Subject: Six-wheeled tunnel inspection rover

We survey mine drifts and power-plant tunnels, and we build the machines for our own crews. We need a six-wheeled rover that carries a laser scanner where people shouldn't walk. Plan on 20 a year.

It must pass a hatch 850 mm wide and 700 mm high, and be no longer than 1050 mm. Three people have to lift it, so 60 kg at most. It drives at 1 m/s or more, turns on the spot, and climbs and holds on a 30 degree ramp. The wheels should follow 50 mm of unevenness without shaking the scanner. Standing loaded, it needs 100 mm of clearance under the middle. Kerbs happen: allow for 1000 N on one wheel, head-on or sideways at the ground.

The deck carries 5 kg. Our scanner is 80 mm across and 188 mm high, with four M4 threads at 40 x 36 mm in its foot, and takes 12 V, 15 W. Above 100 mm from its foot it may lose 10 degrees of its view all round, no more. Its interface box is 100 x 60 x 60 mm. The driver also needs light and a picture ahead.

Tunnels are wet and reach 40 °C. Drives, battery, controls, lamps and camera must be sealed to IP65. The supply is 24 V, for three hours' work. If power or radio fails, the rover must stop and stay put. A person walking behind must be able to stop it with a palm. A dead rover gets towed out, with up to 500 N on the line.

Crews repair underground with hand keys, so battery and wheel drives must come out that way, and we want few kinds of spares.

Our maker is a small machining and sheet-metal shop. It has no jig for welding large frames, and there is no money for moulds or casting patterns. We aim at 20,000 euros each, without the scanner.

**Design reasoning**

## What the tunnel asks of each wheel

At the limits, the rover weighs 60 + 5 = 65 kg, or 106 N a wheel. I take 260 x 79 mm air tyres, a stock size. Three in a row at 310 mm pitch leave 50 mm between treads.

- **Ramp:** 65 x 9.81 x sin 30° x 0.13 / 6 = 6.9 N m a wheel.
- **Turning on the spot, friction 0.8:** the four end wheels scrub with 4 x 0.8 x 106 x 0.31 = 105 N m. Six wheels at 0.331 m need 53 N each, again 6.9 N m.
- **Sideways kerb:** 1000 N x 0.13 m = 130 N m of tilt on one hub.
- **Head-on kerb:** 1000 N acts 271 mm outside the inner pivots, which gives 271 N m.

## Choosing the running gear and frame

| Question | Chosen | Rejected, and why |
|---|---|---|
| Turning | Fixed wheels, driven side against side | Steered wheels: four more actuators, though the ramp already pays for the turning torque |
| Suspension | Double wishbone and damper at each wheel | Rocker and bogie: follows steps, but has no spring between floor and scanner |
| Drive | Flat motor and gears in each hub | Long gearmotor on the axle line: only 49 mm lie between damper eye and upright. Chains from the body: must follow over 60 mm of travel |
| Frame | Bolted 20 x 20 slotted profile | Welded tube: needs the jig that the shop lacks |

Cost and spares point the same way: one wheel station, made six times. The left side is the right side turned by 180 degrees.

## A drive that fits inside the wheel

The motor is a bought frameless one, 85 mm across with a 6 mm stack: 0.45 N m, 3000 rpm. For 6.9 N m at the wheel, one planetary stage of 6 to 1 would need about 1.2 N m from it, so I use a bought two-stage set.

- Ratio: (1 + 60/12)² = 36.
- Torque: 0.45 x 36 x 0.9 = 14.6 N m, rated 13. The peak is 25.
- Speed: 3000 / 36 = 83 rpm, or 1.13 m/s.
- A spring-applied 0.5 N m brake on the rotor holds 0.5 x 36 = 18 N m.

The wheel runs on one double-row angular contact bearing, 20 x 47 x 20.6. With its contact lines an estimated 24 mm apart, 130 N m puts 5.4 kN on each row. Half of the 12.9 kN static rating is 6.5 kN. The 1000 N of thrust comes on top, so the margin is thin and has to be tested. If the 20 mm shaft takes the whole moment, it sees 32 x 130,000 / (π x 20³) = 166 MPa. A notch factor of 2.5 at its shoulder makes that 415, under the 650 MPa yield of quenched and tempered 42CrMo4. Six M6 screws at about 5.5 kN each hold the hub's joint shut up to 6 x 5.5 x 8.5 = 280 N m.

The turning gap has an 80 x 100 x 10 lip seal on a renewable sleeve. O-rings close the fixed joints.

## Arms, springs and spine

The lower arm is 150 mm between pivots and the upper 120. The lower arm swings 17 degrees up and 9.5 down, which gives a little over 60 mm at the wheel. The spring has 4 mm wire, 37 mm mean diameter and five turns: 79,000 x 4⁴ / (8 x 37³ x 5) = 10 N/mm.

Arms turn in plastic bushes on stainless pins. The lugs at the spine stand 76 mm apart, so a head-on kerb pulls with 271 / 0.076 = 3.6 kN, shared by two arms. With even shares that is 0.9 kN at each slot nut, and the push along the pin, 20 mm out from the rail, adds up to 0.4 kN at one of them. The profile's 1.6 mm lips are the weak link here: 1.3 kN on a 10 mm nut, 1.45 mm from their roots, bends them at 650 x 1.45 x 6 / (10 x 1.6²) = 221 MPa, and 6063-T6 yields at 170. Longer nuts or bolts through the rail have to relieve them. A tongue under each bracket keeps it from sliding along the rail.

Four rails make a spine 80 wide and 120 high, with bolted ties beside each axle against the arms' spreading load.

## Keeping water out and heat moving

The body is a profile cage, 340 wide and 160 high, on the spine. A 1.5 mm cover only sheds drips. Behind it a gasketed box holds the computer, converters and power board. With no fan, 43 W leaves through a 4.76 mm tray and a thermal pad into the frame.

The scanner stands at the nose. The boxes behind it end below its dome. Two blade antennas stand edge-on beside it: 5 mm at 74 mm hides 3.9 degrees each.

## Power, stopping and cables

The pack is 25.2 V x 28 Ah = 706 Wh. Using 80% over three hours allows 188 W on average. Each drive draws at most 8 A, so six draw 48 A behind a 60 A fuse.

One contact of the stop button opens the contactor and the other cuts the supply that holds the brakes off. The button's head stands 62 mm beyond the roof. Two bow handles, 270 mm apart, stand 8 mm further out, keep walls off it and take the tow line.

One 8 mm cable loops from a keyed plug to each upright, with slack for the wheel's travel. Inside the drive a clip keeps the cores from reaching the cap's wall.

## How 20 a year are made

| Pieces | Material | Process and what it asks |
|---|---|---|
| Spine and cage members | 6063 profile | Sawn, drilled, tapped, rails milled for the brackets' tongues; square ends, sunk M5 end bolts |
| Arms, uprights, cheeks, brackets, clevises | 6061 | Milled; rounded pockets, pivot bores reamed |
| Cap, motor housing, bearing block, bell, hub | 6061 | Turned; critical seats in one chucking |
| Rotor and output shafts | 42CrMo4 | Turned, milled, seats ground |
| Brake shield; magnet holder | C45; brass | Turned; the shield's windows milled |
| Pivot pins; damper sleeves | 420; 303 stainless | Ground rod, tapped; turned |
| Rim halves | DC01 | Spun over a mandrel, powder coated |
| Plates, cover, box, straps | 5052 | Laser-cut, folded where needed; the box's ends welded in |
| Lamp cups, camera bezel and housing, cradle | PA12 | Powder printed, no mould |
| Seals of lamps, camera and lid | Closed-cell foam | Laser-cut |

Motors, gear sets, brakes, bearings, dampers, tyres, battery and connectors are bought.

## Building and opening it

Slot nuts go into the profiles before the bolts cross their slots. The spine comes first, then the wheel stations, floor, battery and electronics, and the end plates, deck and cover last.

Both roof boxes stand on tongues of the deck, so no lead ties the cover. With four screws and six drive plugs out, it slides back 62 mm and lifts off. Four strap screws, the battery plug and the camera's and scanner's plugs at the sealed box then free the pack, which lifts straight out. A drive comes off its cap with six M4 screws and two plugs.

## Check against the brief

| Target | Verdict |
|---|---|
| 850 x 700 x 1050 mm | Met: 741 wide, 618 high, 930 long |
| 60 kg | Estimate 52 kg; to be weighed |
| 1 m/s; 50 mm of unevenness | Speed met: 1.13 m/s. From standing, a wheel moves about 43 mm up and 19 down; over a lone 50 mm hollow it can hang, so its droop has to be worked out with the body's sinking; following 50 mm and shaking of the scanner to be tested |
| Turning; 30° ramp | Torque and holding met: 6.9 N m against 13 and 18; grip to be tested |
| 100 mm clearance, standing | 120 mm under the spine with the deck empty; an estimated 105 at the nose with it full, and 4 less at the pivot brackets; to be tested |
| 1000 N kerb | Not met yet: the slot lips yield by the sum above. Once they are relieved, to be tested, slot lips first |
| Deck 5 kg; scanner's fixing and supply | Deck and fixing met: 50 N at mid-span gives 26 MPa, 5052-H32 yields at 130 or more; four M4 at 40 x 36 mm; 12 V through the interface box to be tested |
| 10° of view lost | Met: 7.8° |
| Light and picture ahead | Met: two lamps and a camera |
| IP65; 40 °C | Not met yet: the radio needs a sealed housing; the rest to be tested |
| 24 V; three hours | 24 V met; three hours to be tested, after the loads are summed against 188 W |
| Stop on lost power or radio; palm stop | Brakes close without power; radio loss to be tested; button free to a palm |
| 500 N tow | Handles met: 250 N each, rated 1000 N; rear plate to be tested |
| Hand-key repair, few spares | Battery and spares met: screws and plugs, six equal stations. Drives to be tested: the lower pivot pin lies 34 mm behind each drive's lowest screw, which leaves room for only a short key |
| 20,000 euros | Not costed; equal stations, bought gear sets, stock profile and no moulds serve it |

Some weak spots stay open. Clearance falls to about 62 mm beside the wheels, and to 77 mm under the spine with every spring shut. The brakes have no mechanical release, so towing a dead rover needs 24 V at the charge socket. A hand release must be added, unless the buyer agrees to carry that supply. The main and branch fuses sit inside the sealed box. Radio and interface box stand outside the IP65 parts; the radio belongs to the controls, so it needs a sealed housing.

design.py (build123d, millimetres) builds the pieces and their assembly, and ends with product, the parts list, where each made piece names the folder of its shop programs. Its other words: bodies: what moves as one, the first standing still; joins: how the copies of a body hold; joints: a tree, each at 0 in the pose drawn; stops: copies that meet at the end of a range; loops: pins that close a linkage; couples: gears, screws, belts and cables; rolls: how it runs on the floor; springs: their two ends; cables: drawn only; order: each copy with the way it comes from, and how far; show: about six seconds of the product at work; along: threaded on before the wire is fixed; in_place: wound, tied or threaded where it sits; carries: the load of its use; yearly: how many are made in a year; spec: the ratings, loads, sizes and flows of such a product; drives: what moves each axis; tools: tool points with their payload; unit: two parts of one bought reducer or screw. Part 1 of 4:

FILE: design.py
"""Six-wheeled tunnel inspection rover: a slotted-profile spine, six sprung double wishbones with a geared drive in each hub, and a sheet body that carries lamps, camera and laser scanner."""
import math
from collections import namedtuple
from copy import deepcopy

from build123d import *

# ---------------------------------------------------------------- stock and standard sizes
THIN, PLATE = 1.52, 3.04  # aluminium sheet; THIN is also the inside bend radius
PITCH = {3: 0.5, 4: 0.7, 5: 0.8, 6: 1, 8: 1.25, 12: 1.5, 16: 1.5}  # M12 and M16 are the fine threads of cable glands
CLEAR = {3: 3.4, 4: 4.5, 5: 5.5, 6: 6.6, 8: 9}
FIT = 0.04  # off the shaft of each pilot
CORD, CORD_WIDE, CORD_DEEP = 2, 2.7, 1.5  # O-rings and their grooves
FOAM, FOAM_SQUEEZED = 3, 2  # closed-cell gaskets of lamps and camera
PROFILE, SLOT, LIP, SLOT_WIDE, SLOT_DEEP, PROFILE_R = 20, 6.2, 1.6, 11, 6.1, 1.5  # 20 x 20 profile, slot 6
SLOT_NUT_L, SLOT_NUT_END, SLOT_BALL = 10, 3, 2.5  # a sprung ball keeps each slot nut where it is put
BOLT_SEAT, BOLT_SEAT_D, END_TAP = 6.3, 9, 13  # M5 end bolts lie sunk on the profile's core

# ---------------------------------------------------------------- stance and spine
AXLES = (-310, 0, 310)
TYRE_D, TYRE_W = 260, 79
AXLE_Z = TYRE_D / 2
RAIL_X, RAIL_LOW, RAIL_HIGH = 30, 130, 230
SPINE_SIDE = RAIL_X + PROFILE / 2
FRAME_END = 387  # the tail mirrors the nose
END_Y = FRAME_END - PROFILE / 2
POST_YS = (-END_Y, *AXLES, END_Y)  # a post behind each damper
TIE_YS = (-323, -66, 66, 323)  # bolted ties take the spreading load of the wishbones beside each axle
GUSSET, GUSSET_W, GUSSET_T, GUSSET_HOLE = 19.5, 18, 3.4, 12.5

# ---------------------------------------------------------------- suspension, for the right side
PIVOT_X = 60
LOWER_L, LOWER_DROP, UPPER_L, UPPER_DROP = 150, 23, 120, 25
BUMP, DROOP = 17, -9.5
ARM_T, ARM_END_R, ARM_CORNER = 15, 6, 7
PIN_BORE, PIN_D, PIN_SCREW_L = 8, 7.938, 8  # a pin of 5/16 inch ground rod runs through both legs
BUSH_D, BUSH_T = 10, 1
ARM_BUSH = (PIN_BORE, BUSH_D, 7.5, 15)  # bore, outside, length, flange, as pressed in
LEG, PIVOT_PLAY = 8.8, 0.25
LUG_Y, LUG_W, LUG_H = 38, 12, 16
BRACKET_L, BRACKET_H, BRACKET_T, BRACKET_PITCH, BRACKET_SEAT = 37, 28, 10, 25, 5.2
BRACKET_KEY, BRACKET_KEY_H, BRACKET_KEY_PLAY = (8, 16), 1.5, 0.15  # a tongue under each bracket lies in a seat milled through the rail's lips
UPRIGHT_X, UPRIGHT_W, UPRIGHT_T, UPRIGHT_TOP, UPRIGHT_FOOT = 220, 60, 14, 53, -51
RIB_H, RIB_GAP, CHEEK_T, CHEEK_SCREWS, CHEEK_LOBE = 12, 22, 9.5, (25, -29), 9
CHEEK_DOWELS, CHEEK_DOWEL, CHEEK_DOWEL_PLAY = (42, -42), 4, 0.02  # they bring the pivot bores of both cheeks in line
CHEEK_SLOT, CHEEK_GAP, CHEEK_CORNER = 5, 0.3, 5  # the second dowel lies in a slot, and the cheek's edge stands clear of the upright's shoulder
CHEEK_ARCH = ((-53, 41), (-37, 11), (-30, -28))  # from the upright's outer face and the axle
INNER_LEG, OUTER_LEG = LUG_Y + LUG_W / 2 + PIVOT_PLAY + BUSH_T, UPRIGHT_W / 2 + PIVOT_PLAY + BUSH_T
LOWER_KINKS, LOWER_WEB, LOWER_POCKET = (64, 112), (48, 128), (98, 122, 52, 10)  # pocket from below
UPPER_KINKS, UPPER_WEB = (36, 82), (70, 94)  # the web ties both legs
CLEVIS_L, CLEVIS_W, CLEVIS_T, CLEVIS_GAP, CLEVIS_RISE, CLEVIS_R, CLEVIS_PITCH = 40, 26, 5, 15.4, 16, 8, 28
CLEVIS_ON_ARM, EYE_HOLE = 73, 6.1
EYE_D, EYE_W, DAMPER_D, DAMPER_BORE, ROD_D, SEAT_D = 18, 13, 24, 18, 8, 43
EYE_BUSH, EYE_SLEEVE_D, EYE_SLEEVE_L = (10, 12, 7, 18), 9.97, CLEVIS_GAP - FIT  # the bolt clamps a sleeve between the ears; two bushes in the eye turn on it
SPRING_FROM, SPRING_L, SPRING_FREE, SPRING_D, SPRING_WIRE, SPRING_COILS = 24, 72, 82, 41, 4, 5
COLLAR_END, LOCK_RING = SPRING_FROM + SPRING_L + 5, (32, 3)  # the ring jams the collar that sets the ride height

# ---------------------------------------------------------------- wheel drive; stations run outward from the upright's face
DRIVE_D, FLANGE_D, FLANGE_T, FLANGE_PCD, SPLIT, HOUSING_END, DRUM_GAP = 108, 126, 6, 117, 24, 57, 1.5
CAP_FLOOR, CAP_BORE, CAP_PILOT, CAP_PILOT_L, CAP_WAY, CAP_PCD, CAP_RING = 4, 102, 28, 4, 16, 38, 50
LEAD_CLIP, LEAD_CLIP_AT = (5, 10, 1.2, 10.5), (-CAP_PCD / 2, 0)  # bundle, width, band, reach: it leaves the leads too short to get to the cap's wall
DOWEL_L, DOWEL_PRESS, DOWEL_PLAY, CAP_DOWEL, RING_DOWEL, BELL_PIN = 8, 0.02, 0.1, 4, 3, 2  # they carry the drive's torque
SHAFT_PRESS, BORE_PRESS = 0.006, 0.014  # bearing seats, k5 and N7
BOARD_T, DRIVE_BOARD_D, DRIVE_POST, DRIVE_POST_R = 1.6, 90, 5, 36
MOTOR_NOTCH, BRAKE_NOTCH, NOTCH_R, NOTCH_W = 50, 270, 32, 10  # open notches let the leads and their plugs past the board
DRIVE_PLUGS = {"supply": (34.5, -2.5), "signals": (22, 0.5), "phases": (-9.5, 25.5), "brake": (-17, -30), "hall": (17, -31.5)}  # sockets on the cap's side of the board
SPIGOT_END, SHIELD_BACK, SHIELD_SEAT, BRAKE_FACE, SHIELD_D, SHIELD_PCD = 18, 19.5, 23, 25, 97, 91  # a lead passes under the board's sockets with 1.2 to spare
SPOKES, SPOKE_W, WINDOW_IN, WINDOW_OUT, WINDOW_R = (90, 210, 330), 10, 25, 40, 3.5
BRAKE_D, BRAKE_L, BRAKE_PCD, BRAKE_BORE, BRAKE_LEAD = 46, 25, 40, 6, 37
STATOR_D, STATOR_BORE, STACK_FROM, STACK, WINDING, STATOR_RIM, MOTOR_TURN = 85, 63, 42, 6, 5, 2.2, -140
ROTOR_BORE, AIR_GAP, MAGNET_OVER = 51, 0.6, 2
BELL_STEP, BELL_WEB, BELL_END, BELL_D, BELL_BORE, BELL_SEAT = 53, 52.5, 57, 54, 47.4, 10
MOTOR_ROOM_END, BELL_ROOM, GEAR_BOSS, GEAR_FACE = 54, 53, 70, 62  # the housing's boss carries the ring gear and centres the bearing block
REAR_BEARING, FRONT_BEARING, WHEEL_BEARING = (5, 13, 4, 7.6), (8, 16, 5, 10.6), (20, 47, 20.6, 28)  # bore, outside, width, inner ring: 695, 688, 3204
REAR_SEAT, REAR_FLOAT, FRONT_WALL, SHAFT_FROM, SUN_FROM, SUN_BORE, SUN_FLAT = 20.7, 0.2, 57.5, 20.4, 63, 5, 2
BOND, ENCODER_MAGNET, MAGNET_FACE = 0.03, (6, 2.5), 16.5  # play of a bonded seat; the magnet gives 58 mT at the chip, which takes 35 to 70
HOLDER_D, HOLDER_CUP, HOLDER_STEM = 8, 2, (2.5, 3)  # a brass holder centres the magnet and keeps it off the steel shaft
BRAKE_KEY, BRAKE_KEY_AT = (2, 8, 1.2), 29.5  # DIN 6885: width, length, depth in the shaft
MODULE, SUN_TEETH, PLANET_TEETH, RING_TEETH = 0.8, 12, 24, 60  # both stages
STAGE = 1 + RING_TEETH / SUN_TEETH
RING_D, RING_L, RING_PCD, RING_BORE, RING_PILOT, RING_SEAT = 68, 21, 59, MODULE * RING_TEETH + 0.2, 1.5, 5.5
RING_REGISTER, REGISTER_L = 52, 2  # a plain recess in the ring, outside the roots of its teeth
FIRST_STAGE, SECOND_STAGE = (64, 69, 72), (72.5, 81, 87.5)  # planets from, to, carrier's back
BLOCK_FLANGE, BLOCK_FLANGE_T, BLOCK_PCD, BLOCK_D, BLOCK_STEP, NOSE_D, NOSE_END = 102, 5, 94, 80, 88, 54, 114.5
BEARINGS_FROM, CLIP_D, CLIP_T, CLIP_SLOT = 91, 49.5, 1.75, 1.85  # DIN 472
SHAFT_CLIP_D, SHAFT_CLIP_T, SHAFT_CLIP_SLOT = 19, 1.2, 1.3  # DIN 471
BEARINGS_END, SHOULDER_D = BEARINGS_FROM + WHEEL_BEARING[2], 41
HEX_AF, HEX_FROM, HEX_END, COLLAR_D = 17, 82, 88, 26
SHAFT_FLANGE, SHAFT_FLANGE_FROM, SHAFT_END, SHAFT_RECESS, HUB_PCD = 54, 115.5, 127.5, (28, 7), 40  # six M6 clamp the hub to the shaft's flange, tight up to 280 N m of tilt
SEAL_FROM, SEAL_D, SEAL_W = 67, 100, 10
SLEEVE_FROM, SLEEVE_W, SLEEVE_T, SLEEVE_PRESS = 66.5, 11, 0.28, 0.09  # the seal runs on a wear sleeve that can be renewed
DRUM_END, BARREL_D, HUB_WEB, HUB_PILOT, HUB_PILOT_L, WHEEL_PCD = 80, 90, 92, 62, 5, 76
HUB_REGISTER, HUB_RING_AT, HUB_END = 118, 123, 133.5  # the hub is centred on the flange's rim, and an O-ring seals it there
WHEEL_MID = 111
RIM_T, RIM_SEAT, RIM_D, RIM_BARREL, RIM_BEND, RIM_FLARE, RIM_ANGLE, VALVE_Z = 1.52, 100, 122, 21, 3, 7, 80, 12  # 4 inch rim, for 1 bar
RIM_BOLTS, VALVE_TURN = (0, 90, 180, 270), 22.5  # the bolts keep the halves together when the wheel is off
TREAD_PITCHES, TREAD_DEEP, TREAD_GROOVE, TUBE_R, TUBE_SECTION = 36, 3.5, 3, 85, 34
CABLE_D, ELBOW_Z, ELBOW_TOP = 8, -25, 26
ELBOW_WALL, ELBOW_COLLAR, ELBOW_CORD, ELBOW_RECESS = 4, 21, 1.5, (19.8, 1.15)  # the elbow is pushed in, sealed by an O-ring and held by a nut from the drive's side
LOOPS = {  # the slack between each plug and its upright, on the right side
    "front": [(205, 96, 288), (232, 55, 275), (261, -20, 242), (268, -100, 209), (246, -150, 210), (210, -225, 241), (185, -281, 245), (180, -307, 208)],
    "middle": [(221, 150, 312), (267, 130, 280), (276, 103, 249), (262, 73, 226), (236, 52, 222), (208, 29, 220), (190, 7, 196)],
    "rear": [(232, 195, 268), (273, 217, 248), (283, 252, 244), (248, 290, 240), (208, 304, 229), (189, 310, 195)],
}
FLAG, FLAGS = (20, 8, 0.4), {"front": (2, (-1, 0, 0)), "middle": (0, (0, -1, -0.3)), "rear": (0, (0, -1, -1))}  # a white flag on each cable: its point of the loop (the first stays with the frame), the way it stands

# ---------------------------------------------------------------- body
BODY_W, BODY_FOOT, BODY_H = 340, 240, 160
BODY_TOP, BODY_MID, FLOOR_Z = BODY_FOOT + BODY_H, BODY_FOOT + BODY_H / 2, BODY_FOOT + PROFILE
SILL_Z, HEADER_Z, CORNER_X = BODY_FOOT + PROFILE / 2, BODY_TOP - PROFILE / 2, (BODY_W - PROFILE) / 2
BEARER_X, DECK_BEARER_X, MID_HEADER_Y = 100, 115, -285
PLATE_SCREWS = [(x, z) for x in (-130, 0, 130) for z in (-70, 70)] + [(x, z) for x in (-CORNER_X, CORNER_X) for z in (-40, 40)]
ROOF_FRONT, COVER_END, COVER_FOOT, COVER_NOSE_TOP, COVER_PLAY, COVER_SCREW_Z = -297, 420, 238, 379, 0.3, 272  # the walls spring in at their screws
OPENING = (50, 208, 357)  # from, to, top
DECK_W, DECK_FRONT, DECK_SCREW_Y = 268, -369, -353
LAMP_X, LAMP_BEZEL, LAMP_WINDOW, LAMP_PANE, PANE_T, PANE_PLAY = 100, (96, 70), (72, 48), (78, 54), 2, 0.6
GASKET_SEAT = PANE_T + FOAM_SQUEEZED - PLATE  # its depth in cup and camera housing
LAMP_SCREWS = [(x, y) for x in (-43.5, -14.5, 14.5, 43.5) for y in (-31, 31)] + [(-43.5, 0), (43.5, 0)]
CUP_SCREWS = [(x, y) for x in (-35, 0, 35) for y in (-42, 42)]
CUP_FLANGE, CUP_BACK, CUP_DEEP, CUP_WALL = (94, 94, 7), (52, 28), 24, 3
TIP_ROOM = (3.6, 1.5)  # in cup and camera housing, behind each bezel screw
LED_BOARD, LED_DROP, LED_SCREW_X, LED_PLUG_X = (76, 56), 6, 33, -27
LAMP_CABLE, LAMP_WAY_Y, LAMP_NOTCH = 4, -28, 9  # the lead comes through a gland in the heat sink and a notch in the board
LAMP_ROOM, ROOM_DROP, SINK_BASE, SINK_FINS, SINK_FIN_XS = (77, 59), 7, 6, 15, (18, 27, 40.5)  # the heat sink is the lid of the board's room
SINK = tuple(side + 2 * CUP_WALL for side in LAMP_ROOM)
CAMERA_Z, CAMERA_BEZEL, CAMERA_RECESS, CAMERA_WINDOW, CAMERA_PANE, CAMERA_EAR = 12, (71, 65, 18, 3), (46, 35), (35, 18), (44, 28), 44.5
CAMERA_SCREWS = [(x, y) for x in (-17.5, 17.5) for y in (-26.5, 26.5)] + [(-30, 0), (30, 0)]
CAMERA_CASE, CAMERA_DEEP, CAMERA_PITCH = (32, 22, 22), 36, 20
CAMERA_WALL, CAMERA_WAY, CAMERA_BOSS = 3, 10, 6  # the camera is screwed against two bosses, and a foam frame round them seals its back
SCANNER_Y, SCANNER_D, SCANNER_H, SCANNER_RING = -340, 80, 188, 99
SCANNER_SCREWS = [(x, y) for x in (-20, 20) for y in (-18, 18)]
CRADLE, CRADLE_ARM_T, FORK_FLOOR, FORK_TOP = (110, 76, 8), 12, 44, 60
BLADE_R, BLADE_TURN, BLADE_W, BLADE_T, BLADE_L = 84, 31, 20, 5, 171
BLADE_WAYS = (BLADE_TURN - 180, -BLADE_TURN)
AERIAL_LEAD, AERIAL_WAY = 2, ((BLADE_R, FORK_FLOOR), (40, 0))  # radius and height of the channel's ends
SPIGOT_R, SPIGOT_HOLE, NUT_SUNK = AERIAL_WAY[1][0] - PLATE / 2, 11, 1.5  # two spigots locate the cradle and line the leads' holes
RADIO_X, RADIO, RADIO_PITCH, INTERFACE_X, INTERFACE, INTERFACE_FOOT = -96, (84, 45, 24), 60, 70, (100, 60, 60), (130, 20)
TONGUE_INSET, TONGUE_GAP, ROOF_WAY_Y, ROOF_WAY = 4, 1, -263, (16, 3)  # both boxes stand on tongues of the deck, so that no lead ties the cover
STOP_AT, ISOLATOR_AT, CHARGE_AT, STOP_WAY = (0, 28), (-90, 8), (80, 30), (0, -48)  # on the rear plate
STOP_BOX, STOP_BASE, STOP_LID, STOP_WALL, STOP_PITCH = 68, 27, 53, 2.5, (40, 54)  # its own sealed box holds the button 62 beyond the roof, free to a palm from behind, above and both sides
GROMMET = (5.5, 10, 13, 3)  # bore, hole, flange, its thickness
ISOLATOR_CASE, STUD_PITCH, STUD_L = (50, 50, 26), 28, 14  # the two M8 studs stand one above the other, and their cores leave along the plate
LUG, STUD_NUT, BOOT = (12.5, 2, 27, 6.8, 9), 6.8, (21, 17, 1.5)  # palm, its thickness, length, barrel, its length; across, high, wall
HANDLE_X, HANDLE_D, HANDLE_PITCH, HANDLE_H, HANDLE_TAP = 135, 12, 100, 100, 12  # two handles, far to the sides, take a tow line and keep a wall off the stop button

# ---------------------------------------------------------------- battery and electronics
FLOOR_PLATE, FLOOR_Y = (230, 300), -190
BATTERY, BATTERY_Y, STRAP_YS, STRAP_W, STRAP_SUNK = (160, 200, 115), -136, (-196, -76), 30, 2  # it lifts straight out behind the deck
MAT, MAT_X, MAT_T, MAT_SQUEEZED = (20, 190), 68, 6, 4
BATTERY_SOCKET, PLUG_BODY, PLUG_NOSE = Vector(-92, BATTERY_Y - 4, 328), (22, 22, 30), (18, 10, 26)
BATTERY_Z = FLOOR_Z + THIN + MAT_SQUEEZED
BOX_W, BOX_L, BOX_H, BOX_Y, BOX_FLANGE = 292, 336, 105, 137, 20
BOX_FRONT, BOX_BACK = BOX_Y - BOX_L / 2, BOX_Y + BOX_L / 2
BOX_FEET = [(x, y) for x in (-BEARER_X, BEARER_X) for y in (-134, 0, 134)]
LID_INSET, LID_POST, LID_POST_D, GASKET_T, LID_END_XS = 12, 4, 7.1, 4, (-67, 0, 67)
GASKET_SQUEEZED = LID_POST - THIN  # the lid stops on the posts
LID_SIDE_SCREWS = [(s * (BOX_W / 2 - LID_INSET), y) for s in (-1, 1) for y in range(-150, 151, 75)]
LID_END_SCREWS = [(x, s * (BOX_L / 2 - LID_INSET)) for s in (-1, 1) for x in LID_END_XS]
SOCKETS, SOCKET_HOLE, GLAND_HOLE = ((115, 290), (152, 316), (185, 290)), 20.2, 16.3  # y, z: front, middle, rear drive
FRONT_WAYS = {"plus": (-92, 342), "minus": (-92, 314), "left lamp": (-122, 305), "radio": (-122, 336), "right lamp": (124, 305), "camera": (96, 305), "scanner": (110, 340)}
ISOLATOR_WAY_X = -30  # 120 aside of the studs: the cores bend at R28, and a socket wrench has 42 before each stud
BACK_WAYS = {"from isolator": (ISOLATOR_WAY_X, BODY_MID + ISOLATOR_AT[1] + STUD_PITCH / 2), "to isolator": (ISOLATOR_WAY_X, BODY_MID + ISOLATOR_AT[1] - STUD_PITCH / 2),
             "stop": (0, 285), "release": (-CHARGE_AT[0], 295)}
GLAND_WAYS = ("plus", "minus", "from isolator", "to isolator")  # the four 6 mm cores; every other lead has a socket
M12_WAYS = {"Lead": ("left lamp", "right lamp", "stop"), "Data": ("radio", "camera", "scanner"), "Release": ("release",)}
M12_TAIL, M12_PLUG_L = 15, 40
TRAY, TRAY_T, PAD_T, PAD_SQUEEZED = (240, 284), 4.76, 0.5, 0.4  # tray, pad, floor and bearers are screwed together: the way out for 43 W
TRAY_TOP = FLOOR_Z + THIN + PAD_SQUEEZED + TRAY_T
POWER_BOARD, POWER_Y, POWER_POST = (150, 124), 150, 8
POWER_HOLES = [(x, y) for x in (-69, 69) for y in (-56, 56)] + [(-22, 0), (22, 0)]
POWER_TOP = TRAY_TOP + POWER_POST + BOARD_T
BRANCH_X, BRANCH_YS = 66, (-34, 0, 34)
POWER_PLUGS = {"minus": (52, 52), "drive": (34, 52), "pack": (16, 52), "converter": (-46, 53), "brakes": (-28, 31), "coil": (12, 39), "stop": (-2, 24), "release": (-45, 17),
               "left lamp": (-50, -56), "computer": (-27, -38), "right lamp": (8, -56), "resistor": (50, -54)}
Unit = namedtuple("Unit", "x y w d h")  # middle and size of a case; its feet stand out along x
UNITS = {"Computer": Unit(-50, 54, 104, 60, 38), "Ethernet switch": Unit(64, 36, 72, 54, 26), "Converter": Unit(-62, 241, 70, 42, 28), "Brake converter": Unit(-30, 9, 56, 26, 16),
         "Contactor": Unit(36, 240, 40, 40, 42), "Main fuse": Unit(92, 240, 26, 44, 30), "Brake resistor": Unit(100, 98, 18, 24, 12)}
JACK, PORT_UP, RJ45_L, PLUG_L = (12, 9, 14), 27, 40, 20  # the mouth and depth of a port, its height, and how far a booted Ethernet plug and the others stand out
COMPUTER_PORTS = {"12 V": -14, "CAN": 23, "Ethernet": 42}  # on its rear face, with the room over the power board before them
SWITCH_PORTS = {"radio": (-20, -12), "camera": (0, -12), "spare": (20, -12), "computer": (-20, 12), "12 V": (0, 12), "scanner": (20, 12)}  # in its top, 75 under the lid
THERMOSTAT_AT, THERMOSTAT_PITCH, THERMOSTAT_EAR, THERMOSTAT_H = (100, 74), 24, 0.7, 20  # on the tray beside the brake resistor, and in series with it
FOOT, FOOT_T = 6, 4  # screw from the case's end, thickness of the foot

X, Y, Z = Vector(1, 0, 0), Vector(0, 1, 0), Vector(0, 0, 1)
BASE, HUNG = (Align.CENTER, Align.CENTER, Align.MIN), (Align.CENTER, Align.CENTER, Align.MAX)
SIDES = (-1, 1)


# ================================================================ geometry of the linkage
def polar(r, degrees, *z):
    return (r * math.cos(math.radians(degrees)), r * math.sin(math.radians(degrees)), *z)


def circle_of(pcd, angles, z):
    return [polar(pcd / 2, a, z) for a in angles]


def on_arm(z, drop, along, above=0):
    """A point of an arm whose inner pivot is at height z, and which hangs by the angle drop."""
    return Vector(PIVOT_X, 0, z) + Vector(along, 0, above).rotate(Axis.Y, drop)


LOWER_BALL, UPPER_BALL = on_arm(RAIL_LOW, LOWER_DROP, LOWER_L), on_arm(RAIL_HIGH, UPPER_DROP, UPPER_L)
TOP_EYE = Vector(SPINE_SIDE + CLEVIS_RISE, 0, RAIL_HIGH - CLEVIS_PITCH / 2)


def low_eye(lift=0):
    return on_arm(RAIL_LOW, LOWER_DROP - lift, CLEVIS_ON_ARM, ARM_T / 2 + CLEVIS_RISE)


DAMPER_L, DAMPER_SHUT, DAMPER_OPEN = ((TOP_EYE - low_eye(lift)).length for lift in (0, BUMP, DROOP))
BUFFER_END = SPRING_FROM + 8
DAMPER_MOUTH = BUFFER_END + DAMPER_L - DAMPER_SHUT


# ================================================================ features that pieces share
Drilled = namedtuple("Drilled", "at along d depth tap tap_depth sink flat ream", defaults=(0, 0, 0, False, 0))


def plain(at, along, d, depth, **more):
    return Drilled(Vector(at), Vector(along), d, depth, flat=True, **more)


def tapped(at, along, m, depth, blind=False):
    """A blind hole is drilled two pitches deeper than its thread, and ends in the drill's point."""
    core = round(m - PITCH[m] + 0.001, 1)
    return Drilled(Vector(at), Vector(along), core, depth + 2 * PITCH[m] * blind, m, depth, flat=not blind)


def reamed(at, along, d, depth, blind=False):
    return Drilled(Vector(at), Vector(along), round(d - 0.2, 1), depth, flat=not blind, ream=d)


def drill(holes):
    kinds = {}
    for h in holes:
        kinds.setdefault(h._replace(at=None, along=None), []).append(Plane(h.at, z_dir=h.along))
    for h, mouths in kinds.items():
        with Locations(*mouths):
            Cylinder((h.tap or h.ream or h.d) / 2, h.tap_depth or h.depth, align=BASE, mode=Mode.SUBTRACT)
            if h.sink:
                Cone(h.sink / 2, 0, h.sink / 2, align=BASE, mode=Mode.SUBTRACT)
            if not h.flat:
                Cylinder(h.d / 2, h.depth, align=BASE, mode=Mode.SUBTRACT)
                with Locations((0, 0, h.depth)):
                    Cone(h.d / 2, 0, 0.3 * h.d, align=BASE, mode=Mode.SUBTRACT)


def chamfered(outline):
    """(diameter, station[, chamfer]) round a turned section, as (radius, station) with the chamfers cut."""
    corners, points = [Vector(p[0] / 2, p[1]) for p in outline], []
    for k, (p, given) in enumerate(zip(corners, outline)):
        ways = [(corners[n % len(corners)] - p).normalized() * given[2] for n in (k - 1, k + 1)] if len(given) > 2 else [Vector()]
        points += [((p + w).X, (p + w).Y) for w in ways]
    return points


def section_of(outline):
    with BuildSketch(Plane.XZ) as section:
        with BuildLine():
            Polyline(*chamfered(outline), close=True)
        make_face()
    return section.sketch


def turned(outline, holes=()):
    with BuildPart() as piece:
        revolve(section_of(outline), Axis.Z)
        drill(holes)
    return piece.part


def ring(bore, outside, start, end):
    return turned([(bore, start), (outside, start), (outside, end), (bore, end)])


def keyseat(key, station, shaft, side=1):
    """A closed keyway in the side of a shaft that looks along side * y."""
    wide, long, deep = key
    with BuildPart() as seat:
        with BuildSketch(Plane((0, side * (shaft / 2 - deep), station), x_dir=Z, z_dir=Y * side)):
            SlotOverall(long, wide)
        extrude(amount=deep)
    return seat.part


def folded(*middle):
    """The section of a bent strip, from the corners of its middle line."""
    with BuildSketch(Plane.XZ) as section:
        with BuildLine():
            FilletPolyline(*middle, radius=1.5 * THIN)
        trace(line_width=THIN)
    return section.sketch


def frame_of(outside, inside, thick, radius, holes=(), d=0):
    """A flat frame or, without an inside, a plate."""
    with BuildPart() as piece:
        with BuildSketch():
            RectangleRounded(*outside, radius)
            if inside:
                RectangleRounded(*inside, 1.5, mode=Mode.SUBTRACT)
            if holes:
                with Locations(*holes):
                    Circle(d / 2, mode=Mode.SUBTRACT)
        extrude(amount=thick)
    return piece.part


# ================================================================ slotted profiles
Member = namedtuple("Member", "length bolts tapped_ends keyseats", defaults=((),))  # bolts: (station, the side that the head lies on), ...; keyseats: stations on the side +y
INNER_L = 2 * (FRAME_END - PROFILE)
POST_L = BODY_TOP - FLOOR_Z - 1  # short of the cover's bends
MEMBERS = {
    "Spine rail": Member(2 * FRAME_END, [(y, X) for y in POST_YS] + [(y, Y) for y in TIE_YS], (), [y + s * LUG_Y for y in AXLES for s in SIDES]),
    "Spine post": Member(RAIL_HIGH - RAIL_LOW - PROFILE, [], SIDES),
    "Spine tie": Member(2 * RAIL_X - PROFILE, [], SIDES),
    "Sill": Member(BODY_W, [(s * at, side) for s in SIDES for at, side in ((RAIL_X, X), (CORNER_X, -X), (BEARER_X, Y))], ()),
    "Floor bearer": Member(INNER_L, [(0, X)], SIDES),
    "Floor tie": Member(2 * BEARER_X - PROFILE, [(s * RAIL_X, X) for s in SIDES], SIDES),
    "Corner post": Member(POST_L, [(HEADER_Z - FLOOR_Z - POST_L / 2, X)], (-1,)),
    "Side rail": Member(INNER_L, [(MID_HEADER_Y, X)], SIDES),
    "Header": Member(BODY_W - 2 * PROFILE, [(s * DECK_BEARER_X, X) for s in SIDES], SIDES),
    "Deck bearer": Member(MID_HEADER_Y + END_Y - PROFILE, [], SIDES),
}
CORE_D = 5 - PITCH[5]  # the profile's core takes M5


def profile_section():
    face = PROFILE / 2
    web = face - SLOT_DEEP - 1
    half = [(face, SLOT / 2), (face - LIP, SLOT / 2), (face - LIP, SLOT_WIDE / 2), (SLOT_WIDE / 2 + 1, SLOT_WIDE / 2), (face - SLOT_DEEP, web)]
    with BuildSketch() as section:
        RectangleRounded(PROFILE, PROFILE, PROFILE_R)
        Circle(CORE_D / 2, mode=Mode.SUBTRACT)
        with PolarLocations(0, 4):
            Polygon(*half, *[(x, -y) for x, y in reversed(half)], align=None, mode=Mode.SUBTRACT)
    return section.sketch


def member_holes(name):
    m = MEMBERS[name]
    mouths = [(Z * at + side * PROFILE / 2, -side) for at, side in m.bolts]
    return ([plain(*mouth, BOLT_SEAT_D, BOLT_SEAT) for mouth in mouths] + [plain(*mouth, CLEAR[5], PROFILE) for mouth in mouths]
            + [tapped(Z * s * m.length / 2, -Z * s, 5, END_TAP) for s in m.tapped_ends])


def make_member(name):
    with BuildPart() as member:
        extrude(profile_section(), MEMBERS[name].length / 2, both=True)
        for station in MEMBERS[name].keyseats:
            add(keyseat((*BRACKET_KEY, LIP), station, PROFILE), mode=Mode.SUBTRACT)
        drill(member_holes(name))
    return member.part


def make_gusset():
    with BuildPart() as gusset:
        with BuildSketch(Plane.XZ):
            Polygon((0, 0), (GUSSET, 0), (GUSSET, GUSSET_T), (GUSSET_T, GUSSET), (0, GUSSET), align=None)
        extrude(amount=GUSSET_W / 2, both=True)
        with Locations((GUSSET_T, 0, GUSSET_T)):
            Box(GUSSET, GUSSET_W - 5, GUSSET, align=(Align.MIN, Align.CENTER, Align.MIN), mode=Mode.SUBTRACT)
        drill([plain(a * GUSSET_HOLE, b, CLEAR[4], GUSSET_T) for a, b in ((X, Z), (Z, X))])
    return gusset.part


def make_slot_nut(m):
    """Its shoulders bear under the lips at z = 0; the slot runs along x, and the ball presses on its floor."""
    half = [(2.9, 1.3), (2.9, 0), (5, 0), (5, -2.1), (4, -3.1)]
    with BuildPart() as nut:
        with BuildSketch(Plane.YZ.offset(SLOT_NUT_END)):
            Polygon(*[(-y, z) for y, z in half], *reversed(half), align=None)
        extrude(amount=-SLOT_NUT_L)
        with Locations((SLOT_NUT_END - SLOT_NUT_L + 2, 0, LIP - SLOT_DEEP + SLOT_BALL / 2)):
            Sphere(SLOT_BALL / 2)
        drill([plain((0, 0, 1.3), -Z, m, 4.4)])
    return nut.part


# ================================================================ suspension
LUG_TOP = PIVOT_X - SPINE_SIDE + LUG_H / 2
BRACKET_HOLES = [plain((0, s * BRACKET_PITCH / 2, BRACKET_T), -Z, d, deep) for d, deep in ((9.5, BRACKET_SEAT), (CLEAR[5], BRACKET_T)) for s in SIDES]
LUG_HOLES = [reamed((0, LUG_W / 2, PIVOT_X - SPINE_SIDE), -Y, PIN_BORE, LUG_W), tapped((0, 0, LUG_TOP), -Z, 4, (LUG_H - PIN_BORE) / 2 + 1)]  # pin and set screw


def make_pivot_bracket():
    with BuildPart() as bracket:
        with BuildSketch():
            RectangleRounded(BRACKET_H, BRACKET_L, 2)
        extrude(amount=BRACKET_T)
        with BuildSketch():
            RectangleRounded(LUG_H, LUG_W, 1)
        extrude(amount=LUG_TOP)
        with BuildSketch():
            SlotOverall(BRACKET_KEY[1] - BRACKET_KEY_PLAY, BRACKET_KEY[0] - BRACKET_KEY_PLAY, rotation=90)
        extrude(amount=-BRACKET_KEY_H)
        chamfer(bracket.edges().group_by(Axis.Z)[0], 0.3)
        drill(BRACKET_HOLES + LUG_HOLES)
    return bracket.part


CLEVIS_HOLES = [plain((s * CLEVIS_PITCH / 2, 0, CLEVIS_T), -Z, CLEAR[5], CLEVIS_T) for s in SIDES] + [plain((0, -CLEVIS_W / 2, CLEVIS_RISE), Y, EYE_HOLE, CLEVIS_W)]


def make_damper_clevis():
    with BuildPart() as clevis:
        with BuildSketch(Plane.XZ) as side:
            Rectangle(CLEVIS_L, CLEVIS_T, align=(Align.CENTER, Align.MIN))
            Rectangle(2 * CLEVIS_R, CLEVIS_RISE, align=(Align.CENTER, Align.MIN))
            fillet([v for v in side.vertices() if abs(v.X) < CLEVIS_L / 3 and abs(v.Y - CLEVIS_T) < 0.1], 5)
            with Locations((0, CLEVIS_RISE)):
                Circle(CLEVIS_R)
        extrude(amount=CLEVIS_W / 2, both=True)
        with Locations((0, 0, CLEVIS_T)):
            Box(CLEVIS_L, CLEVIS_GAP, CLEVIS_L, align=BASE, mode=Mode.SUBTRACT)
        drill(CLEVIS_HOLES)
    return clevis.part


def arm_plan(length, kinks, web):
    """Two legs that close in toward the upright, and the web between them."""
    start, end = -ARM_T / 2, length + ARM_T / 2

    def band(more, start, end):
        edge = [(start, INNER_LEG + more), (kinks[0], INNER_LEG + more), (kinks[1], OUTER_LEG + more), (end, OUTER_LEG + more)]
        return [(x, -y) for x, y in edge] + edge[::-1]

    with BuildSketch() as plan:
        Polygon(*band(LEG, start, end), align=None)
        with BuildSketch(mode=Mode.SUBTRACT):
            Polygon(*band(0, start - 1, end + 1), align=None)
            with Locations((sum(web) / 2, 0)):
                Rectangle(web[1] - web[0], 4 * INNER_LEG, mode=Mode.SUBTRACT)
        fillet([v for v in plan.vertices() if min(abs(v.X - w) for w in web) < 0.01], ARM_CORNER)
    return plan.sketch


def bush_seats(length):
    return [reamed((x, s * (leg + LEG), 0), -Y * s, BUSH_D, LEG) for x, leg in ((0, INNER_LEG), (length, OUTER_LEG)) for s in SIDES]


def arm_blank(length, kinks, web):
    with BuildPart() as arm:
        extrude(arm_plan(length, kinks, web), ARM_T / 2, both=True)
        across = arm.edges().filter_by(Axis.Y).group_by(Axis.X)
        fillet(across[0] + across[-1], ARM_END_R)
        drill(bush_seats(length))
    return arm.part


LOWER_HOLES = [tapped((CLEVIS_ON_ARM + s * CLEVIS_PITCH / 2, 0, ARM_T / 2), -Z, 5, ARM_T) for s in SIDES]


def make_lower_arm():
    start, end, wide, deep = LOWER_POCKET
    with BuildPart() as arm:
        add(arm_blank(LOWER_L, LOWER_KINKS, LOWER_WEB))
        with BuildSketch(Plane.XY.offset(-ARM_T / 2)):
            with Locations(((start + end) / 2, 0)):
                RectangleRounded(end - start, wide, ARM_CORNER)
            with Locations(*[(CLEVIS_ON_ARM, s * wide / 2) for s in SIDES]):
                RectangleRounded(CLEVIS_L - 2, wide / 2, ARM_CORNER)
        extrude(amount=deep, mode=Mode.SUBTRACT)
        drill(LOWER_HOLES)
    return arm.part


def make_upper_arm():
    return arm_blank(UPPER_L, UPPER_KINKS, UPPER_WEB)


TONGUE_W = UPRIGHT_W - 2 * CHEEK_T
RIB_W = (TONGUE_W - RIB_GAP) / 2
CHEEK_SCREW_AT = -UPRIGHT_T - RIB_H / 2
CORNERWISE = (45, 135, 225, 315)
UPRIGHT_HOLES = [tapped(p, -Z, 5, 9.3, blind=True) for p in circle_of(CAP_PCD, CORNERWISE, 0)]
RIB_HOLES = [tapped((s * TONGUE_W / 2, y, CHEEK_SCREW_AT), -X * s, 5, RIB_W) for s in SIDES for y in CHEEK_SCREWS]
RIB_SEATS = [reamed((s * TONGUE_W / 2, y, CHEEK_SCREW_AT), -X * s, CHEEK_DOWEL - DOWEL_PRESS, RIB_W) for s in SIDES for y in CHEEK_DOWELS]  # reamed in line
CAP_DOWEL_AT, CAP_DOWEL_IN = polar(CAP_PCD / 2, 90), DOWEL_L - CAP_FLOOR + 0.5
DOWEL_SEAT = reamed((*CAP_DOWEL_AT, 0), -Z, CAP_DOWEL - DOWEL_PRESS, CAP_DOWEL_IN + 1, blind=True)


def make_upright():
    tall, middle = UPRIGHT_TOP - UPRIGHT_FOOT, (UPRIGHT_TOP + UPRIGHT_FOOT) / 2
    with BuildPart() as upright:
        with Locations((0, middle)):
            Box(UPRIGHT_W, tall, UPRIGHT_T, align=HUNG)
            Box(TONGUE_W, tall, UPRIGHT_T + RIB_H, align=HUNG)
        with Locations((0, middle, -UPRIGHT_T)):
            Box(RIB_GAP, tall, RIB_H, align=HUNG, mode=Mode.SUBTRACT)  # channel for the cable gland
        Cylinder(CAP_PILOT / 2, UPRIGHT_T - ELBOW_WALL, align=HUNG, mode=Mode.SUBTRACT)  # takes the cap's pilot, and under it the gland's nut
        Cylinder(GLAND_HOLE / 2, UPRIGHT_T, align=HUNG, mode=Mode.SUBTRACT)
        with BuildSketch():
            Circle(CAP_RING / 2 + CORD_WIDE)
            Circle(CAP_RING / 2, mode=Mode.SUBTRACT)
        extrude(amount=-CORD_DEEP, mode=Mode.SUBTRACT)
        drill(UPRIGHT_HOLES + RIB_HOLES + RIB_SEATS + [DOWEL_SEAT])
    return upright.part


CHEEK_PIVOTS = [(p.X - UPRIGHT_X, p.Z - AXLE_Z) for p in (LOWER_BALL, UPPER_BALL)]
CHEEK_SEAT_L = DOWEL_L / 2 + 1
CHEEK_HOLES = ([reamed((*p, 0), Z, PIN_BORE, CHEEK_T) for p in CHEEK_PIVOTS] + [plain((CHEEK_SCREW_AT, y, 0), Z, CLEAR[5], CHEEK_T) for y in CHEEK_SCREWS]
               + [reamed((CHEEK_SCREW_AT, CHEEK_DOWELS[0], 0), Z, CHEEK_DOWEL + CHEEK_DOWEL_PLAY, CHEEK_SEAT_L, blind=True)])
CHEEK_SET_HOLES = [tapped((x, y + s * CHEEK_LOBE, CHEEK_T / 2), -Y * s, 4, CHEEK_LOBE - PIN_BORE / 2 + 1) for (x, y), s in zip(CHEEK_PIVOTS, SIDES)]


def cheek_plan():
    (low_x, low_y), (top_x, top_y), edge = *CHEEK_PIVOTS, -UPRIGHT_T - CHEEK_GAP
    with BuildSketch() as plan:
        with BuildLine():
            Polyline(CHEEK_ARCH[2], (low_x - CHEEK_LOBE, low_y), (low_x + CHEEK_LOBE, low_y), (edge, UPRIGHT_FOOT), (edge, UPRIGHT_TOP), (top_x, top_y + CHEEK_LOBE), CHEEK_ARCH[0])
            ThreePointArc(*CHEEK_ARCH)
        make_face()
        with Locations(*CHEEK_PIVOTS):
            Circle(CHEEK_LOBE)
        fillet(plan.vertices().sort_by_distance((*CHEEK_ARCH[0], 0))[0], CHEEK_CORNER)
    return plan.sketch


def make_cheek():
    with BuildPart() as cheek:
        extrude(cheek_plan(), CHEEK_T, dir=Z)
        with BuildSketch():
            with Locations((CHEEK_SCREW_AT, CHEEK_DOWELS[1])):
                SlotOverall(CHEEK_SLOT, CHEEK_DOWEL + FIT, rotation=90)
        extrude(amount=CHEEK_SEAT_L, mode=Mode.SUBTRACT)
        drill(CHEEK_HOLES + CHEEK_SET_HOLES)
    return cheek.part


def make_mirrored_cheek():
    with BuildPart() as cheek:
        add(make_cheek())
        mirror(about=Plane.XY.offset(CHEEK_T / 2), mode=Mode.REPLACE)
    return cheek.part


def eye(station):
    with BuildPart() as boss:
        with BuildSketch(Plane.XZ):
            with Locations((0, station)):
                Circle(EYE_D / 2)
                Circle(EYE_BUSH[1] / 2, mode=Mode.SUBTRACT)
        extrude(amount=EYE_W / 2, both=True)
    return boss.part


EYE_NECK = EYE_BUSH[1] / 2 + 0.5  # from an eye's middle


def make_damper_rod():
    piston = DAMPER_MOUTH + 5 + DAMPER_OPEN - DAMPER_L  # it meets the body's end wall at full droop
    spigot = SPRING_D - 2 * SPRING_WIRE - 1
    with BuildPart() as rod:
        revolve(section_of([(0, EYE_NECK), (12, EYE_NECK), (12, SPRING_FROM - 8), (22, SPRING_FROM - 4), (SEAT_D, SPRING_FROM - 4, 1), (SEAT_D, SPRING_FROM), (spigot, SPRING_FROM),
                            (spigot, SPRING_FROM + 2), (ROD_D, SPRING_FROM + 2), (ROD_D, piston), (DAMPER_BORE - 0.1, piston), (DAMPER_BORE - 0.1, piston + 6), (0, piston + 6)]), Axis.Z)
        add(eye(0))
    return rod.part


def make_damper_body():
    top = DAMPER_L - 15
    with BuildPart() as body:
        revolve(section_of([(ROD_D + 0.1, DAMPER_MOUTH), (DAMPER_D, DAMPER_MOUTH, 1), (DAMPER_D, top, 2), (12, top), (12, DAMPER_L - EYE_NECK), (0, DAMPER_L - EYE_NECK),
                            (0, top - 6), (DAMPER_BORE, top - 6), (DAMPER_BORE, DAMPER_MOUTH + 5), (ROD_D + 0.1, DAMPER_MOUTH + 5)]), Axis.Z)
        add(eye(DAMPER_L))
    return body.part


def make_damper_collar():
    seat, spigot = SPRING_FROM + SPRING_L, SPRING_D - 2 * SPRING_WIRE - 1
    return turned([(DAMPER_D, seat - 2), (spigot, seat - 2), (spigot, seat), (SEAT_D, seat), (SEAT_D, COLLAR_END, 1), (DAMPER_D, COLLAR_END)])


def make_spring():
    return ring(SPRING_D - 2 * SPRING_WIRE, SPRING_D, 0, SPRING_L)


def make_bush(bore, outside, length, flange):
    return turned([(bore, BUSH_T - length), (outside, BUSH_T - length, 0.5), (outside, 0), (flange, 0), (flange, BUSH_T), (bore, BUSH_T, 0.3)])


EYE_SLEEVE = [(EYE_HOLE, 0), (EYE_SLEEVE_D, 0, 0.3), (EYE_SLEEVE_D, EYE_SLEEVE_L, 0.3), (EYE_HOLE, EYE_SLEEVE_L)]


def make_damper_sleeve():
    return turned(EYE_SLEEVE)


INNER_PIN, OUTER_PIN = (leg + LEG + PIVOT_PLAY for leg in (INNER_LEG, OUTER_LEG))  # from the middle to each end


def pin_outline(half):
    return [(0, -half), (PIN_D, -half, 0.4), (PIN_D, half, 0.4), (0, half)]


def pin_threads(half):
    return [tapped(Z * s * half, -Z * s, 5, PIN_SCREW_L + 1.5, blind=True) for s in SIDES]


def make_pivot_pin(half):
    return turned(pin_outline(half), pin_threads(half))


def make_pivot_screw():
    with BuildPart() as screw:
        revolve(section_of([(0, -PIN_SCREW_L), (5, -PIN_SCREW_L, 0.5), (5, 0), (11.8, 0), (11.8, 1), (8.6, 1), (6.7, 2.1), (4, 2.75), (0, 2.75)]), Axis.Z)
        with BuildSketch(Plane.XY.offset(2.75)):
            RegularPolygon(1.5, 6, major_radius=False)
        extrude(amount=-1.5, mode=Mode.SUBTRACT)
    return screw.part


def make_elbow_gland():
    with BuildPart() as gland:
        with Locations((0, 0, -UPRIGHT_T)):
            Cylinder(8, 8, align=BASE)
            Cylinder(9, -ELBOW_Z - UPRIGHT_T, align=HUNG)
            Cylinder(ELBOW_COLLAR / 2, 2, align=HUNG)
        add(ring(16, ELBOW_RECESS[0], -UPRIGHT_T - ELBOW_RECESS[1], -UPRIGHT_T), mode=Mode.SUBTRACT)
        with Locations(Plane((0, 0, ELBOW_Z), z_dir=Y)):
            Cylinder(8.9, ELBOW_TOP, align=BASE)
            Sphere(9.4)
        with BuildSketch(Plane((0, ELBOW_TOP - 12, ELBOW_Z), x_dir=X, z_dir=Y)):
            RegularPolygon(9.2, 6, major_radius=False, rotation=30)
        extrude(amount=8)
        drill([plain((0, 0, 8 - UPRIGHT_T), -Z, CABLE_D + 1, 20), plain((0, ELBOW_TOP, ELBOW_Z), -Y, CABLE_D + 0.2, ELBOW_TOP)])
    return gland.part


# ================================================================ wheel drive
SIXFOLD, MOTOR_SEAT = (30, 90, 150, 210, 270, 330), STATOR_D + 0.05
CAP = [(CAP_WAY, -CAP_PILOT_L), (CAP_PILOT - FIT, -CAP_PILOT_L, 0.5), (CAP_PILOT - FIT, 0), (DRIVE_D, 0, 1), (DRIVE_D, SPLIT - FLANGE_T), (FLANGE_D, SPLIT - FLANGE_T, 0.5),
       (FLANGE_D, SPLIT, 0.5), (CAP_BORE + 2 * CORD_WIDE, SPLIT), (CAP_BORE + 2 * CORD_WIDE, SPLIT - CORD_DEEP), (CAP_BORE, SPLIT - CORD_DEEP, 0.3), (CAP_BORE, CAP_FLOOR), (CAP_WAY, CAP_FLOOR, 1)]
CAP_HOLES = ([plain(p, Z, CLEAR[5], CAP_FLOOR) for p in circle_of(CAP_PCD, CORNERWISE, 0)]
             + [plain(p, -Z, CLEAR[4], FLANGE_T) for p in circle_of(FLANGE_PCD, SIXFOLD, SPLIT)] + [plain((*CAP_DOWEL_AT, 0), Z, CAP_DOWEL + DOWEL_PLAY, CAP_FLOOR)]
             + [tapped((*LEAD_CLIP_AT, 0), Z, 4, CAP_FLOOR)])


def make_drive_cap():
    return turned(CAP, CAP_HOLES)


def make_lead_clip():
    """Its screw stands on the origin, and the leads run along y."""
    d, wide, band, reach = LEAD_CLIP
    with BuildPart() as clip:
        with BuildSketch(Plane.XZ):
            with Locations((wide / 2, 0)):
                Rectangle(reach + wide / 2, 2 * band, align=(Align.MAX, Align.MIN))
            with Locations((-reach, d / 2 + band)):
                Circle(d / 2 + band)
                Circle(d / 2, mode=Mode.SUBTRACT)
        extrude(amount=wide / 2, both=True)
        fillet(clip.edges().filter_by(Axis.Z).group_by(Axis.X)[-1], 0.4 * wide)
        drill([plain((0, 0, 0), Z, CLEAR[4], 2 * band)])
    return clip.part


FRONT_BORE = FRONT_BEARING[1] + BOND  # the front bearing is pressed on the shaft only; it slides against its shoulder, and is bonded there

HOUSING = [(MOTOR_SEAT, SHIELD_SEAT, 0.5), (SHIELD_D + 1, SHIELD_SEAT), (SHIELD_D + 1, SPIGOT_END, 0.3), (CAP_BORE - FIT, SPIGOT_END, 0.5), (CAP_BORE - FIT, SPLIT), (FLANGE_D, SPLIT, 0.5),
           (FLANGE_D, SPLIT + FLANGE_T, 0.5), (DRIVE_D, SPLIT + FLANGE_T), (DRIVE_D, HOUSING_END, 0.5), (GEAR_BOSS - FIT, HOUSING_END), (GEAR_BOSS - FIT, GEAR_FACE, 0.5),
           (RING_REGISTER - FIT, GEAR_FACE), (RING_REGISTER - FIT, GEAR_FACE + RING_PILOT, 0.3), (13, GEAR_FACE + RING_PILOT), (13, FRONT_WALL + FRONT_BEARING[2]),
           (FRONT_BORE, FRONT_WALL + FRONT_BEARING[2]), (FRONT_BORE, FRONT_WALL, 0.3), (BELL_ROOM, FRONT_WALL), (BELL_ROOM, MOTOR_ROOM_END),
           (STATOR_D - 2, MOTOR_ROOM_END), (STATOR_D - 2, STACK_FROM + STACK), (MOTOR_SEAT, STACK_FROM + STACK)]
RING_DOWELS = circle_of(RING_PCD, (0, 180), GEAR_FACE)
HOUSING_HOLES = ([tapped(p, -Z, 4, FLANGE_T) for p in circle_of(FLANGE_PCD, SIXFOLD, SPLIT + FLANGE_T)]
                 + [reamed(p, -Z, RING_DOWEL - DOWEL_PRESS, GEAR_FACE - MOTOR_ROOM_END) for p in RING_DOWELS]
                 + [tapped(p, -Z, 4, 8.2, blind=True) for p in circle_of(BLOCK_PCD, SIXFOLD, HOUSING_END)]
                 + [tapped(p, -Z, 3, GEAR_FACE - MOTOR_ROOM_END) for p in circle_of(RING_PCD, CORNERWISE, GEAR_FACE)]
                 + [tapped(p, Z, 3, 5.5, blind=True) for p in circle_of(SHIELD_PCD, SPOKES, SHIELD_SEAT)])


def make_motor_housing():
    return turned(HOUSING, HOUSING_HOLES)


REAR_BORE = REAR_BEARING[1] + BOND  # the rear bearing finds its own place along its seat, and is bonded there
SHIELD = [(10.5, SHIELD_BACK), (SHIELD_D, SHIELD_BACK, 0.3), (SHIELD_D, SHIELD_SEAT), (STATOR_D - FIT, SHIELD_SEAT), (STATOR_D - FIT, BRAKE_FACE, 0.4),
          (REAR_BORE, BRAKE_FACE, 0.3), (REAR_BORE, REAR_SEAT - REAR_FLOAT), (10.5, REAR_SEAT - REAR_FLOAT)]
SHIELD_HOLES = ([tapped(p, -Z, 3, BRAKE_FACE - SHIELD_BACK) for pcd in (BRAKE_PCD, 2 * DRIVE_POST_R) for p in circle_of(pcd, SPOKES, BRAKE_FACE)]
                + [plain(p, -Z, CLEAR[3], SHIELD_SEAT - SHIELD_BACK) for p in circle_of(SHIELD_PCD, SPOKES, SHIELD_SEAT)])


def make_brake_shield():
    with BuildPart() as shield:
        revolve(section_of(SHIELD), Axis.Z)
        with BuildSketch() as windows:  # for the leads and the board's plugs
            Circle(WINDOW_OUT)
            Circle(WINDOW_IN, mode=Mode.SUBTRACT)
            with PolarLocations(WINDOW_IN, len(SPOKES), SPOKES[0]):
                Rectangle(2 * WINDOW_IN, SPOKE_W, mode=Mode.SUBTRACT)
            fillet(windows.vertices(), WINDOW_R)
        extrude(amount=BRAKE_FACE, mode=Mode.SUBTRACT)
        drill(SHIELD_HOLES)
    return shield.part


REAR_SHOULDER = REAR_SEAT + REAR_BEARING[2]
ROTOR_SHAFT = [(0, SHAFT_FROM), (REAR_BEARING[0] + SHAFT_PRESS, SHAFT_FROM, 0.3), (REAR_BEARING[0] + SHAFT_PRESS, REAR_SHOULDER), (BRAKE_BORE - 0.01, REAR_SHOULDER), (BRAKE_BORE - 0.01, BELL_WEB - 2), (12, BELL_WEB - 2),
               (12, BELL_WEB), (BELL_SEAT + 0.03, BELL_WEB), (BELL_SEAT + 0.03, FRONT_WALL, 0.3), (FRONT_BEARING[0] + SHAFT_PRESS, FRONT_WALL), (FRONT_BEARING[0] + SHAFT_PRESS, SUN_FROM, 0.3),
               (SUN_BORE - BOND, SUN_FROM), (SUN_BORE - BOND, FIRST_STAGE[1], 0.3), (0, FIRST_STAGE[1])]
SHAFT_FLAT, HOLDER_SEAT = SUN_FLAT - BOND, Drilled(Z * SHAFT_FROM, Z, HOLDER_STEM[0], HOLDER_STEM[1] + 0.5)
BELL_PIN_L, BELL_PIN_TIP = 4, Vector(BELL_SEAT / 2 + 1, 0, (BELL_WEB + BELL_END) / 2)
BELL_PIN_SEAT = reamed(BELL_PIN_TIP - X * 0.9, -X, BELL_PIN - DOWEL_PRESS, BELL_PIN_L - 0.5, blind=True)
BELL_KEYWAY = BELL_PIN_TIP.X + 0.3


def make_rotor_shaft():
    with BuildPart() as shaft:
        revolve(section_of(ROTOR_SHAFT), Axis.Z)
        add(keyseat(BRAKE_KEY, BRAKE_KEY_AT, BRAKE_BORE), mode=Mode.SUBTRACT)
        with Locations((0, SHAFT_FLAT, SUN_FROM)):
            Box(SUN_BORE, SUN_BORE, 10, align=(Align.CENTER, Align.MIN, Align.MIN), mode=Mode.SUBTRACT)  # the flat drives the sun, which slides on and is bonded
        drill([BELL_PIN_SEAT, HOLDER_SEAT])
    return shaft.part


MAGNET_BACK, MAGNET_SEAT, STEM_D = MAGNET_FACE + ENCODER_MAGNET[1], ENCODER_MAGNET[0] + 0.1, HOLDER_STEM[0] - BOND
HOLDER = [(0, MAGNET_BACK), (MAGNET_SEAT, MAGNET_BACK), (MAGNET_SEAT, MAGNET_BACK - HOLDER_CUP), (HOLDER_D, MAGNET_BACK - HOLDER_CUP, 0.2), (HOLDER_D, SHAFT_FROM, 0.2), (STEM_D, SHAFT_FROM),
          (STEM_D, SHAFT_FROM + HOLDER_STEM[1], 0.3), (0, SHAFT_FROM + HOLDER_STEM[1])]


def make_magnet_holder():
    return turned(HOLDER)


BELL_FROM, MAGNETS_END = STACK_FROM - MAGNET_OVER, STACK_FROM + STACK + MAGNET_OVER
BELL = [(BELL_BORE, BELL_FROM), (ROTOR_BORE - BOND, BELL_FROM, 0.4), (ROTOR_BORE - BOND, MAGNETS_END), (BELL_D, MAGNETS_END), (BELL_D, BELL_STEP, 0.5), (BELL_ROOM - 2, BELL_STEP),
        (BELL_ROOM - 2, BELL_END, 0.5), (BELL_SEAT, BELL_END), (BELL_SEAT, BELL_WEB, 0.3), (BELL_BORE, BELL_WEB)]


def make_rotor_bell():
    with BuildPart() as bell:
        revolve(section_of(BELL), Axis.Z)
        with Locations((0, 0, BELL_WEB)):
            Box(BELL_KEYWAY, BELL_PIN, BELL_END - BELL_WEB, align=(Align.MIN, Align.CENTER, Align.MIN), mode=Mode.SUBTRACT)
    return bell.part


def make_stator_stack():
    with BuildPart() as stack:
        with BuildSketch(Plane.XY.offset(STACK_FROM)):
            Circle(STATOR_D / 2)
            Circle(STATOR_BORE / 2, mode=Mode.SUBTRACT)
            with PolarLocations(STATOR_BORE / 2, 18):
                Rectangle(2.4, 1.2, mode=Mode.SUBTRACT)  # slot mouths
        extrude(amount=STACK)
    return stack.part


COIL_OUT, COIL_IN = STATOR_D / 2 - STATOR_RIM, STATOR_BORE / 2 + 1.3
COIL_R, COIL_BACK = (COIL_OUT + COIL_IN) / 2, STACK_FROM - WINDING


def make_stator_windings():
    with BuildPart() as windings:
        with BuildSketch(Plane.XY.offset(COIL_BACK), Plane.XY.offset(STACK_FROM + STACK)):
            Circle(COIL_OUT)
            Circle(COIL_IN, mode=Mode.SUBTRACT)
        extrude(amount=WINDING)
        with Locations((0, 0, COIL_BACK), (0, 0, STACK_FROM + STACK + WINDING)):
            with PolarLocations(COIL_R, 18):
                Box(10, 1, 1.5 * WINDING, mode=Mode.SUBTRACT)  # between the coils
        with Locations(*circle_of(2 * COIL_R, (185, 190, 195), COIL_BACK)):
            Cylinder(1, 4, align=HUNG)  # phase leads
    return windings.part


def make_hall_board():
    with BuildPart() as board:
        with BuildSketch(Plane.XY.offset(COIL_BACK)):
            Circle(COIL_R + 2)
            Circle(STATOR_BORE / 2 + 0.3, mode=Mode.SUBTRACT)
            Polygon((0, 0), polar(STATOR_D, -28), polar(STATOR_D, 28), align=None, mode=Mode.INTERSECT)
        extrude(amount=-1.2)
        with Locations((0, 0, COIL_BACK)):
            with PolarLocations(STATOR_BORE / 2 + 0.75, 3, -12, 36):
                Box(0.8, 2.8, WINDING - 0.2, align=BASE)  # the sensors reach up beside the magnets
    return board.part


def make_magnet_rotor():
    outer = STATOR_BORE / 2 - AIR_GAP
    with BuildPart() as rotor:
        with BuildSketch(Plane.XY.offset(MAGNETS_END)):
            Circle(outer)
            Circle(ROTOR_BORE / 2, mode=Mode.SUBTRACT)
            with PolarLocations(outer, 20):
                Rectangle(6, 0.5, mode=Mode.SUBTRACT)  # between the magnets
        extrude(amount=-STACK - 2 * MAGNET_OVER)
    return rotor.part


def make_brake_body():
    with BuildPart() as body:
        revolve(section_of([(11.5, BRAKE_FACE + 4), (BRAKE_D - 1, BRAKE_FACE + 4), (BRAKE_D - 1, BRAKE_FACE + 6.6), (BRAKE_D, BRAKE_FACE + 6.6),
                            (BRAKE_D, BRAKE_FACE + BRAKE_L, 0.4), (11.5, BRAKE_FACE + BRAKE_L)]), Axis.Z)  # armature plate and coil
        with Locations(*circle_of(BRAKE_PCD, SPOKES, BRAKE_FACE)):
            Cylinder(2.45, 5, align=BASE)  # spacer sleeves
        with Locations((0, -BRAKE_D / 2, BRAKE_LEAD)):
            Box(3.6, 4, 2.3)  # the leads leave here
        drill([plain(p, Z, 3.2, BRAKE_L) for p in circle_of(BRAKE_PCD, SPOKES, BRAKE_FACE)])
    return body.part


def make_brake_disc():
    with BuildPart() as disc:
        revolve(section_of([(BRAKE_BORE, BRAKE_FACE), (33, BRAKE_FACE), (33, BRAKE_FACE + 4), (10.5, BRAKE_FACE + 4), (10.5, BRAKE_FACE + 8), (BRAKE_BORE, BRAKE_FACE + 8)]), Axis.Z)
        with Locations((0, 0, BRAKE_FACE)):
            Box(BRAKE_KEY[0], BRAKE_BORE / 2 + 1, 8, align=(Align.CENTER, Align.MIN, Align.MIN), mode=Mode.SUBTRACT)
    return disc.part


SUN_D, PLANET_D, ORBIT = MODULE * SUN_TEETH - 0.2, MODULE * PLANET_TEETH - 0.2, MODULE * (SUN_TEETH + PLANET_TEETH) / 2
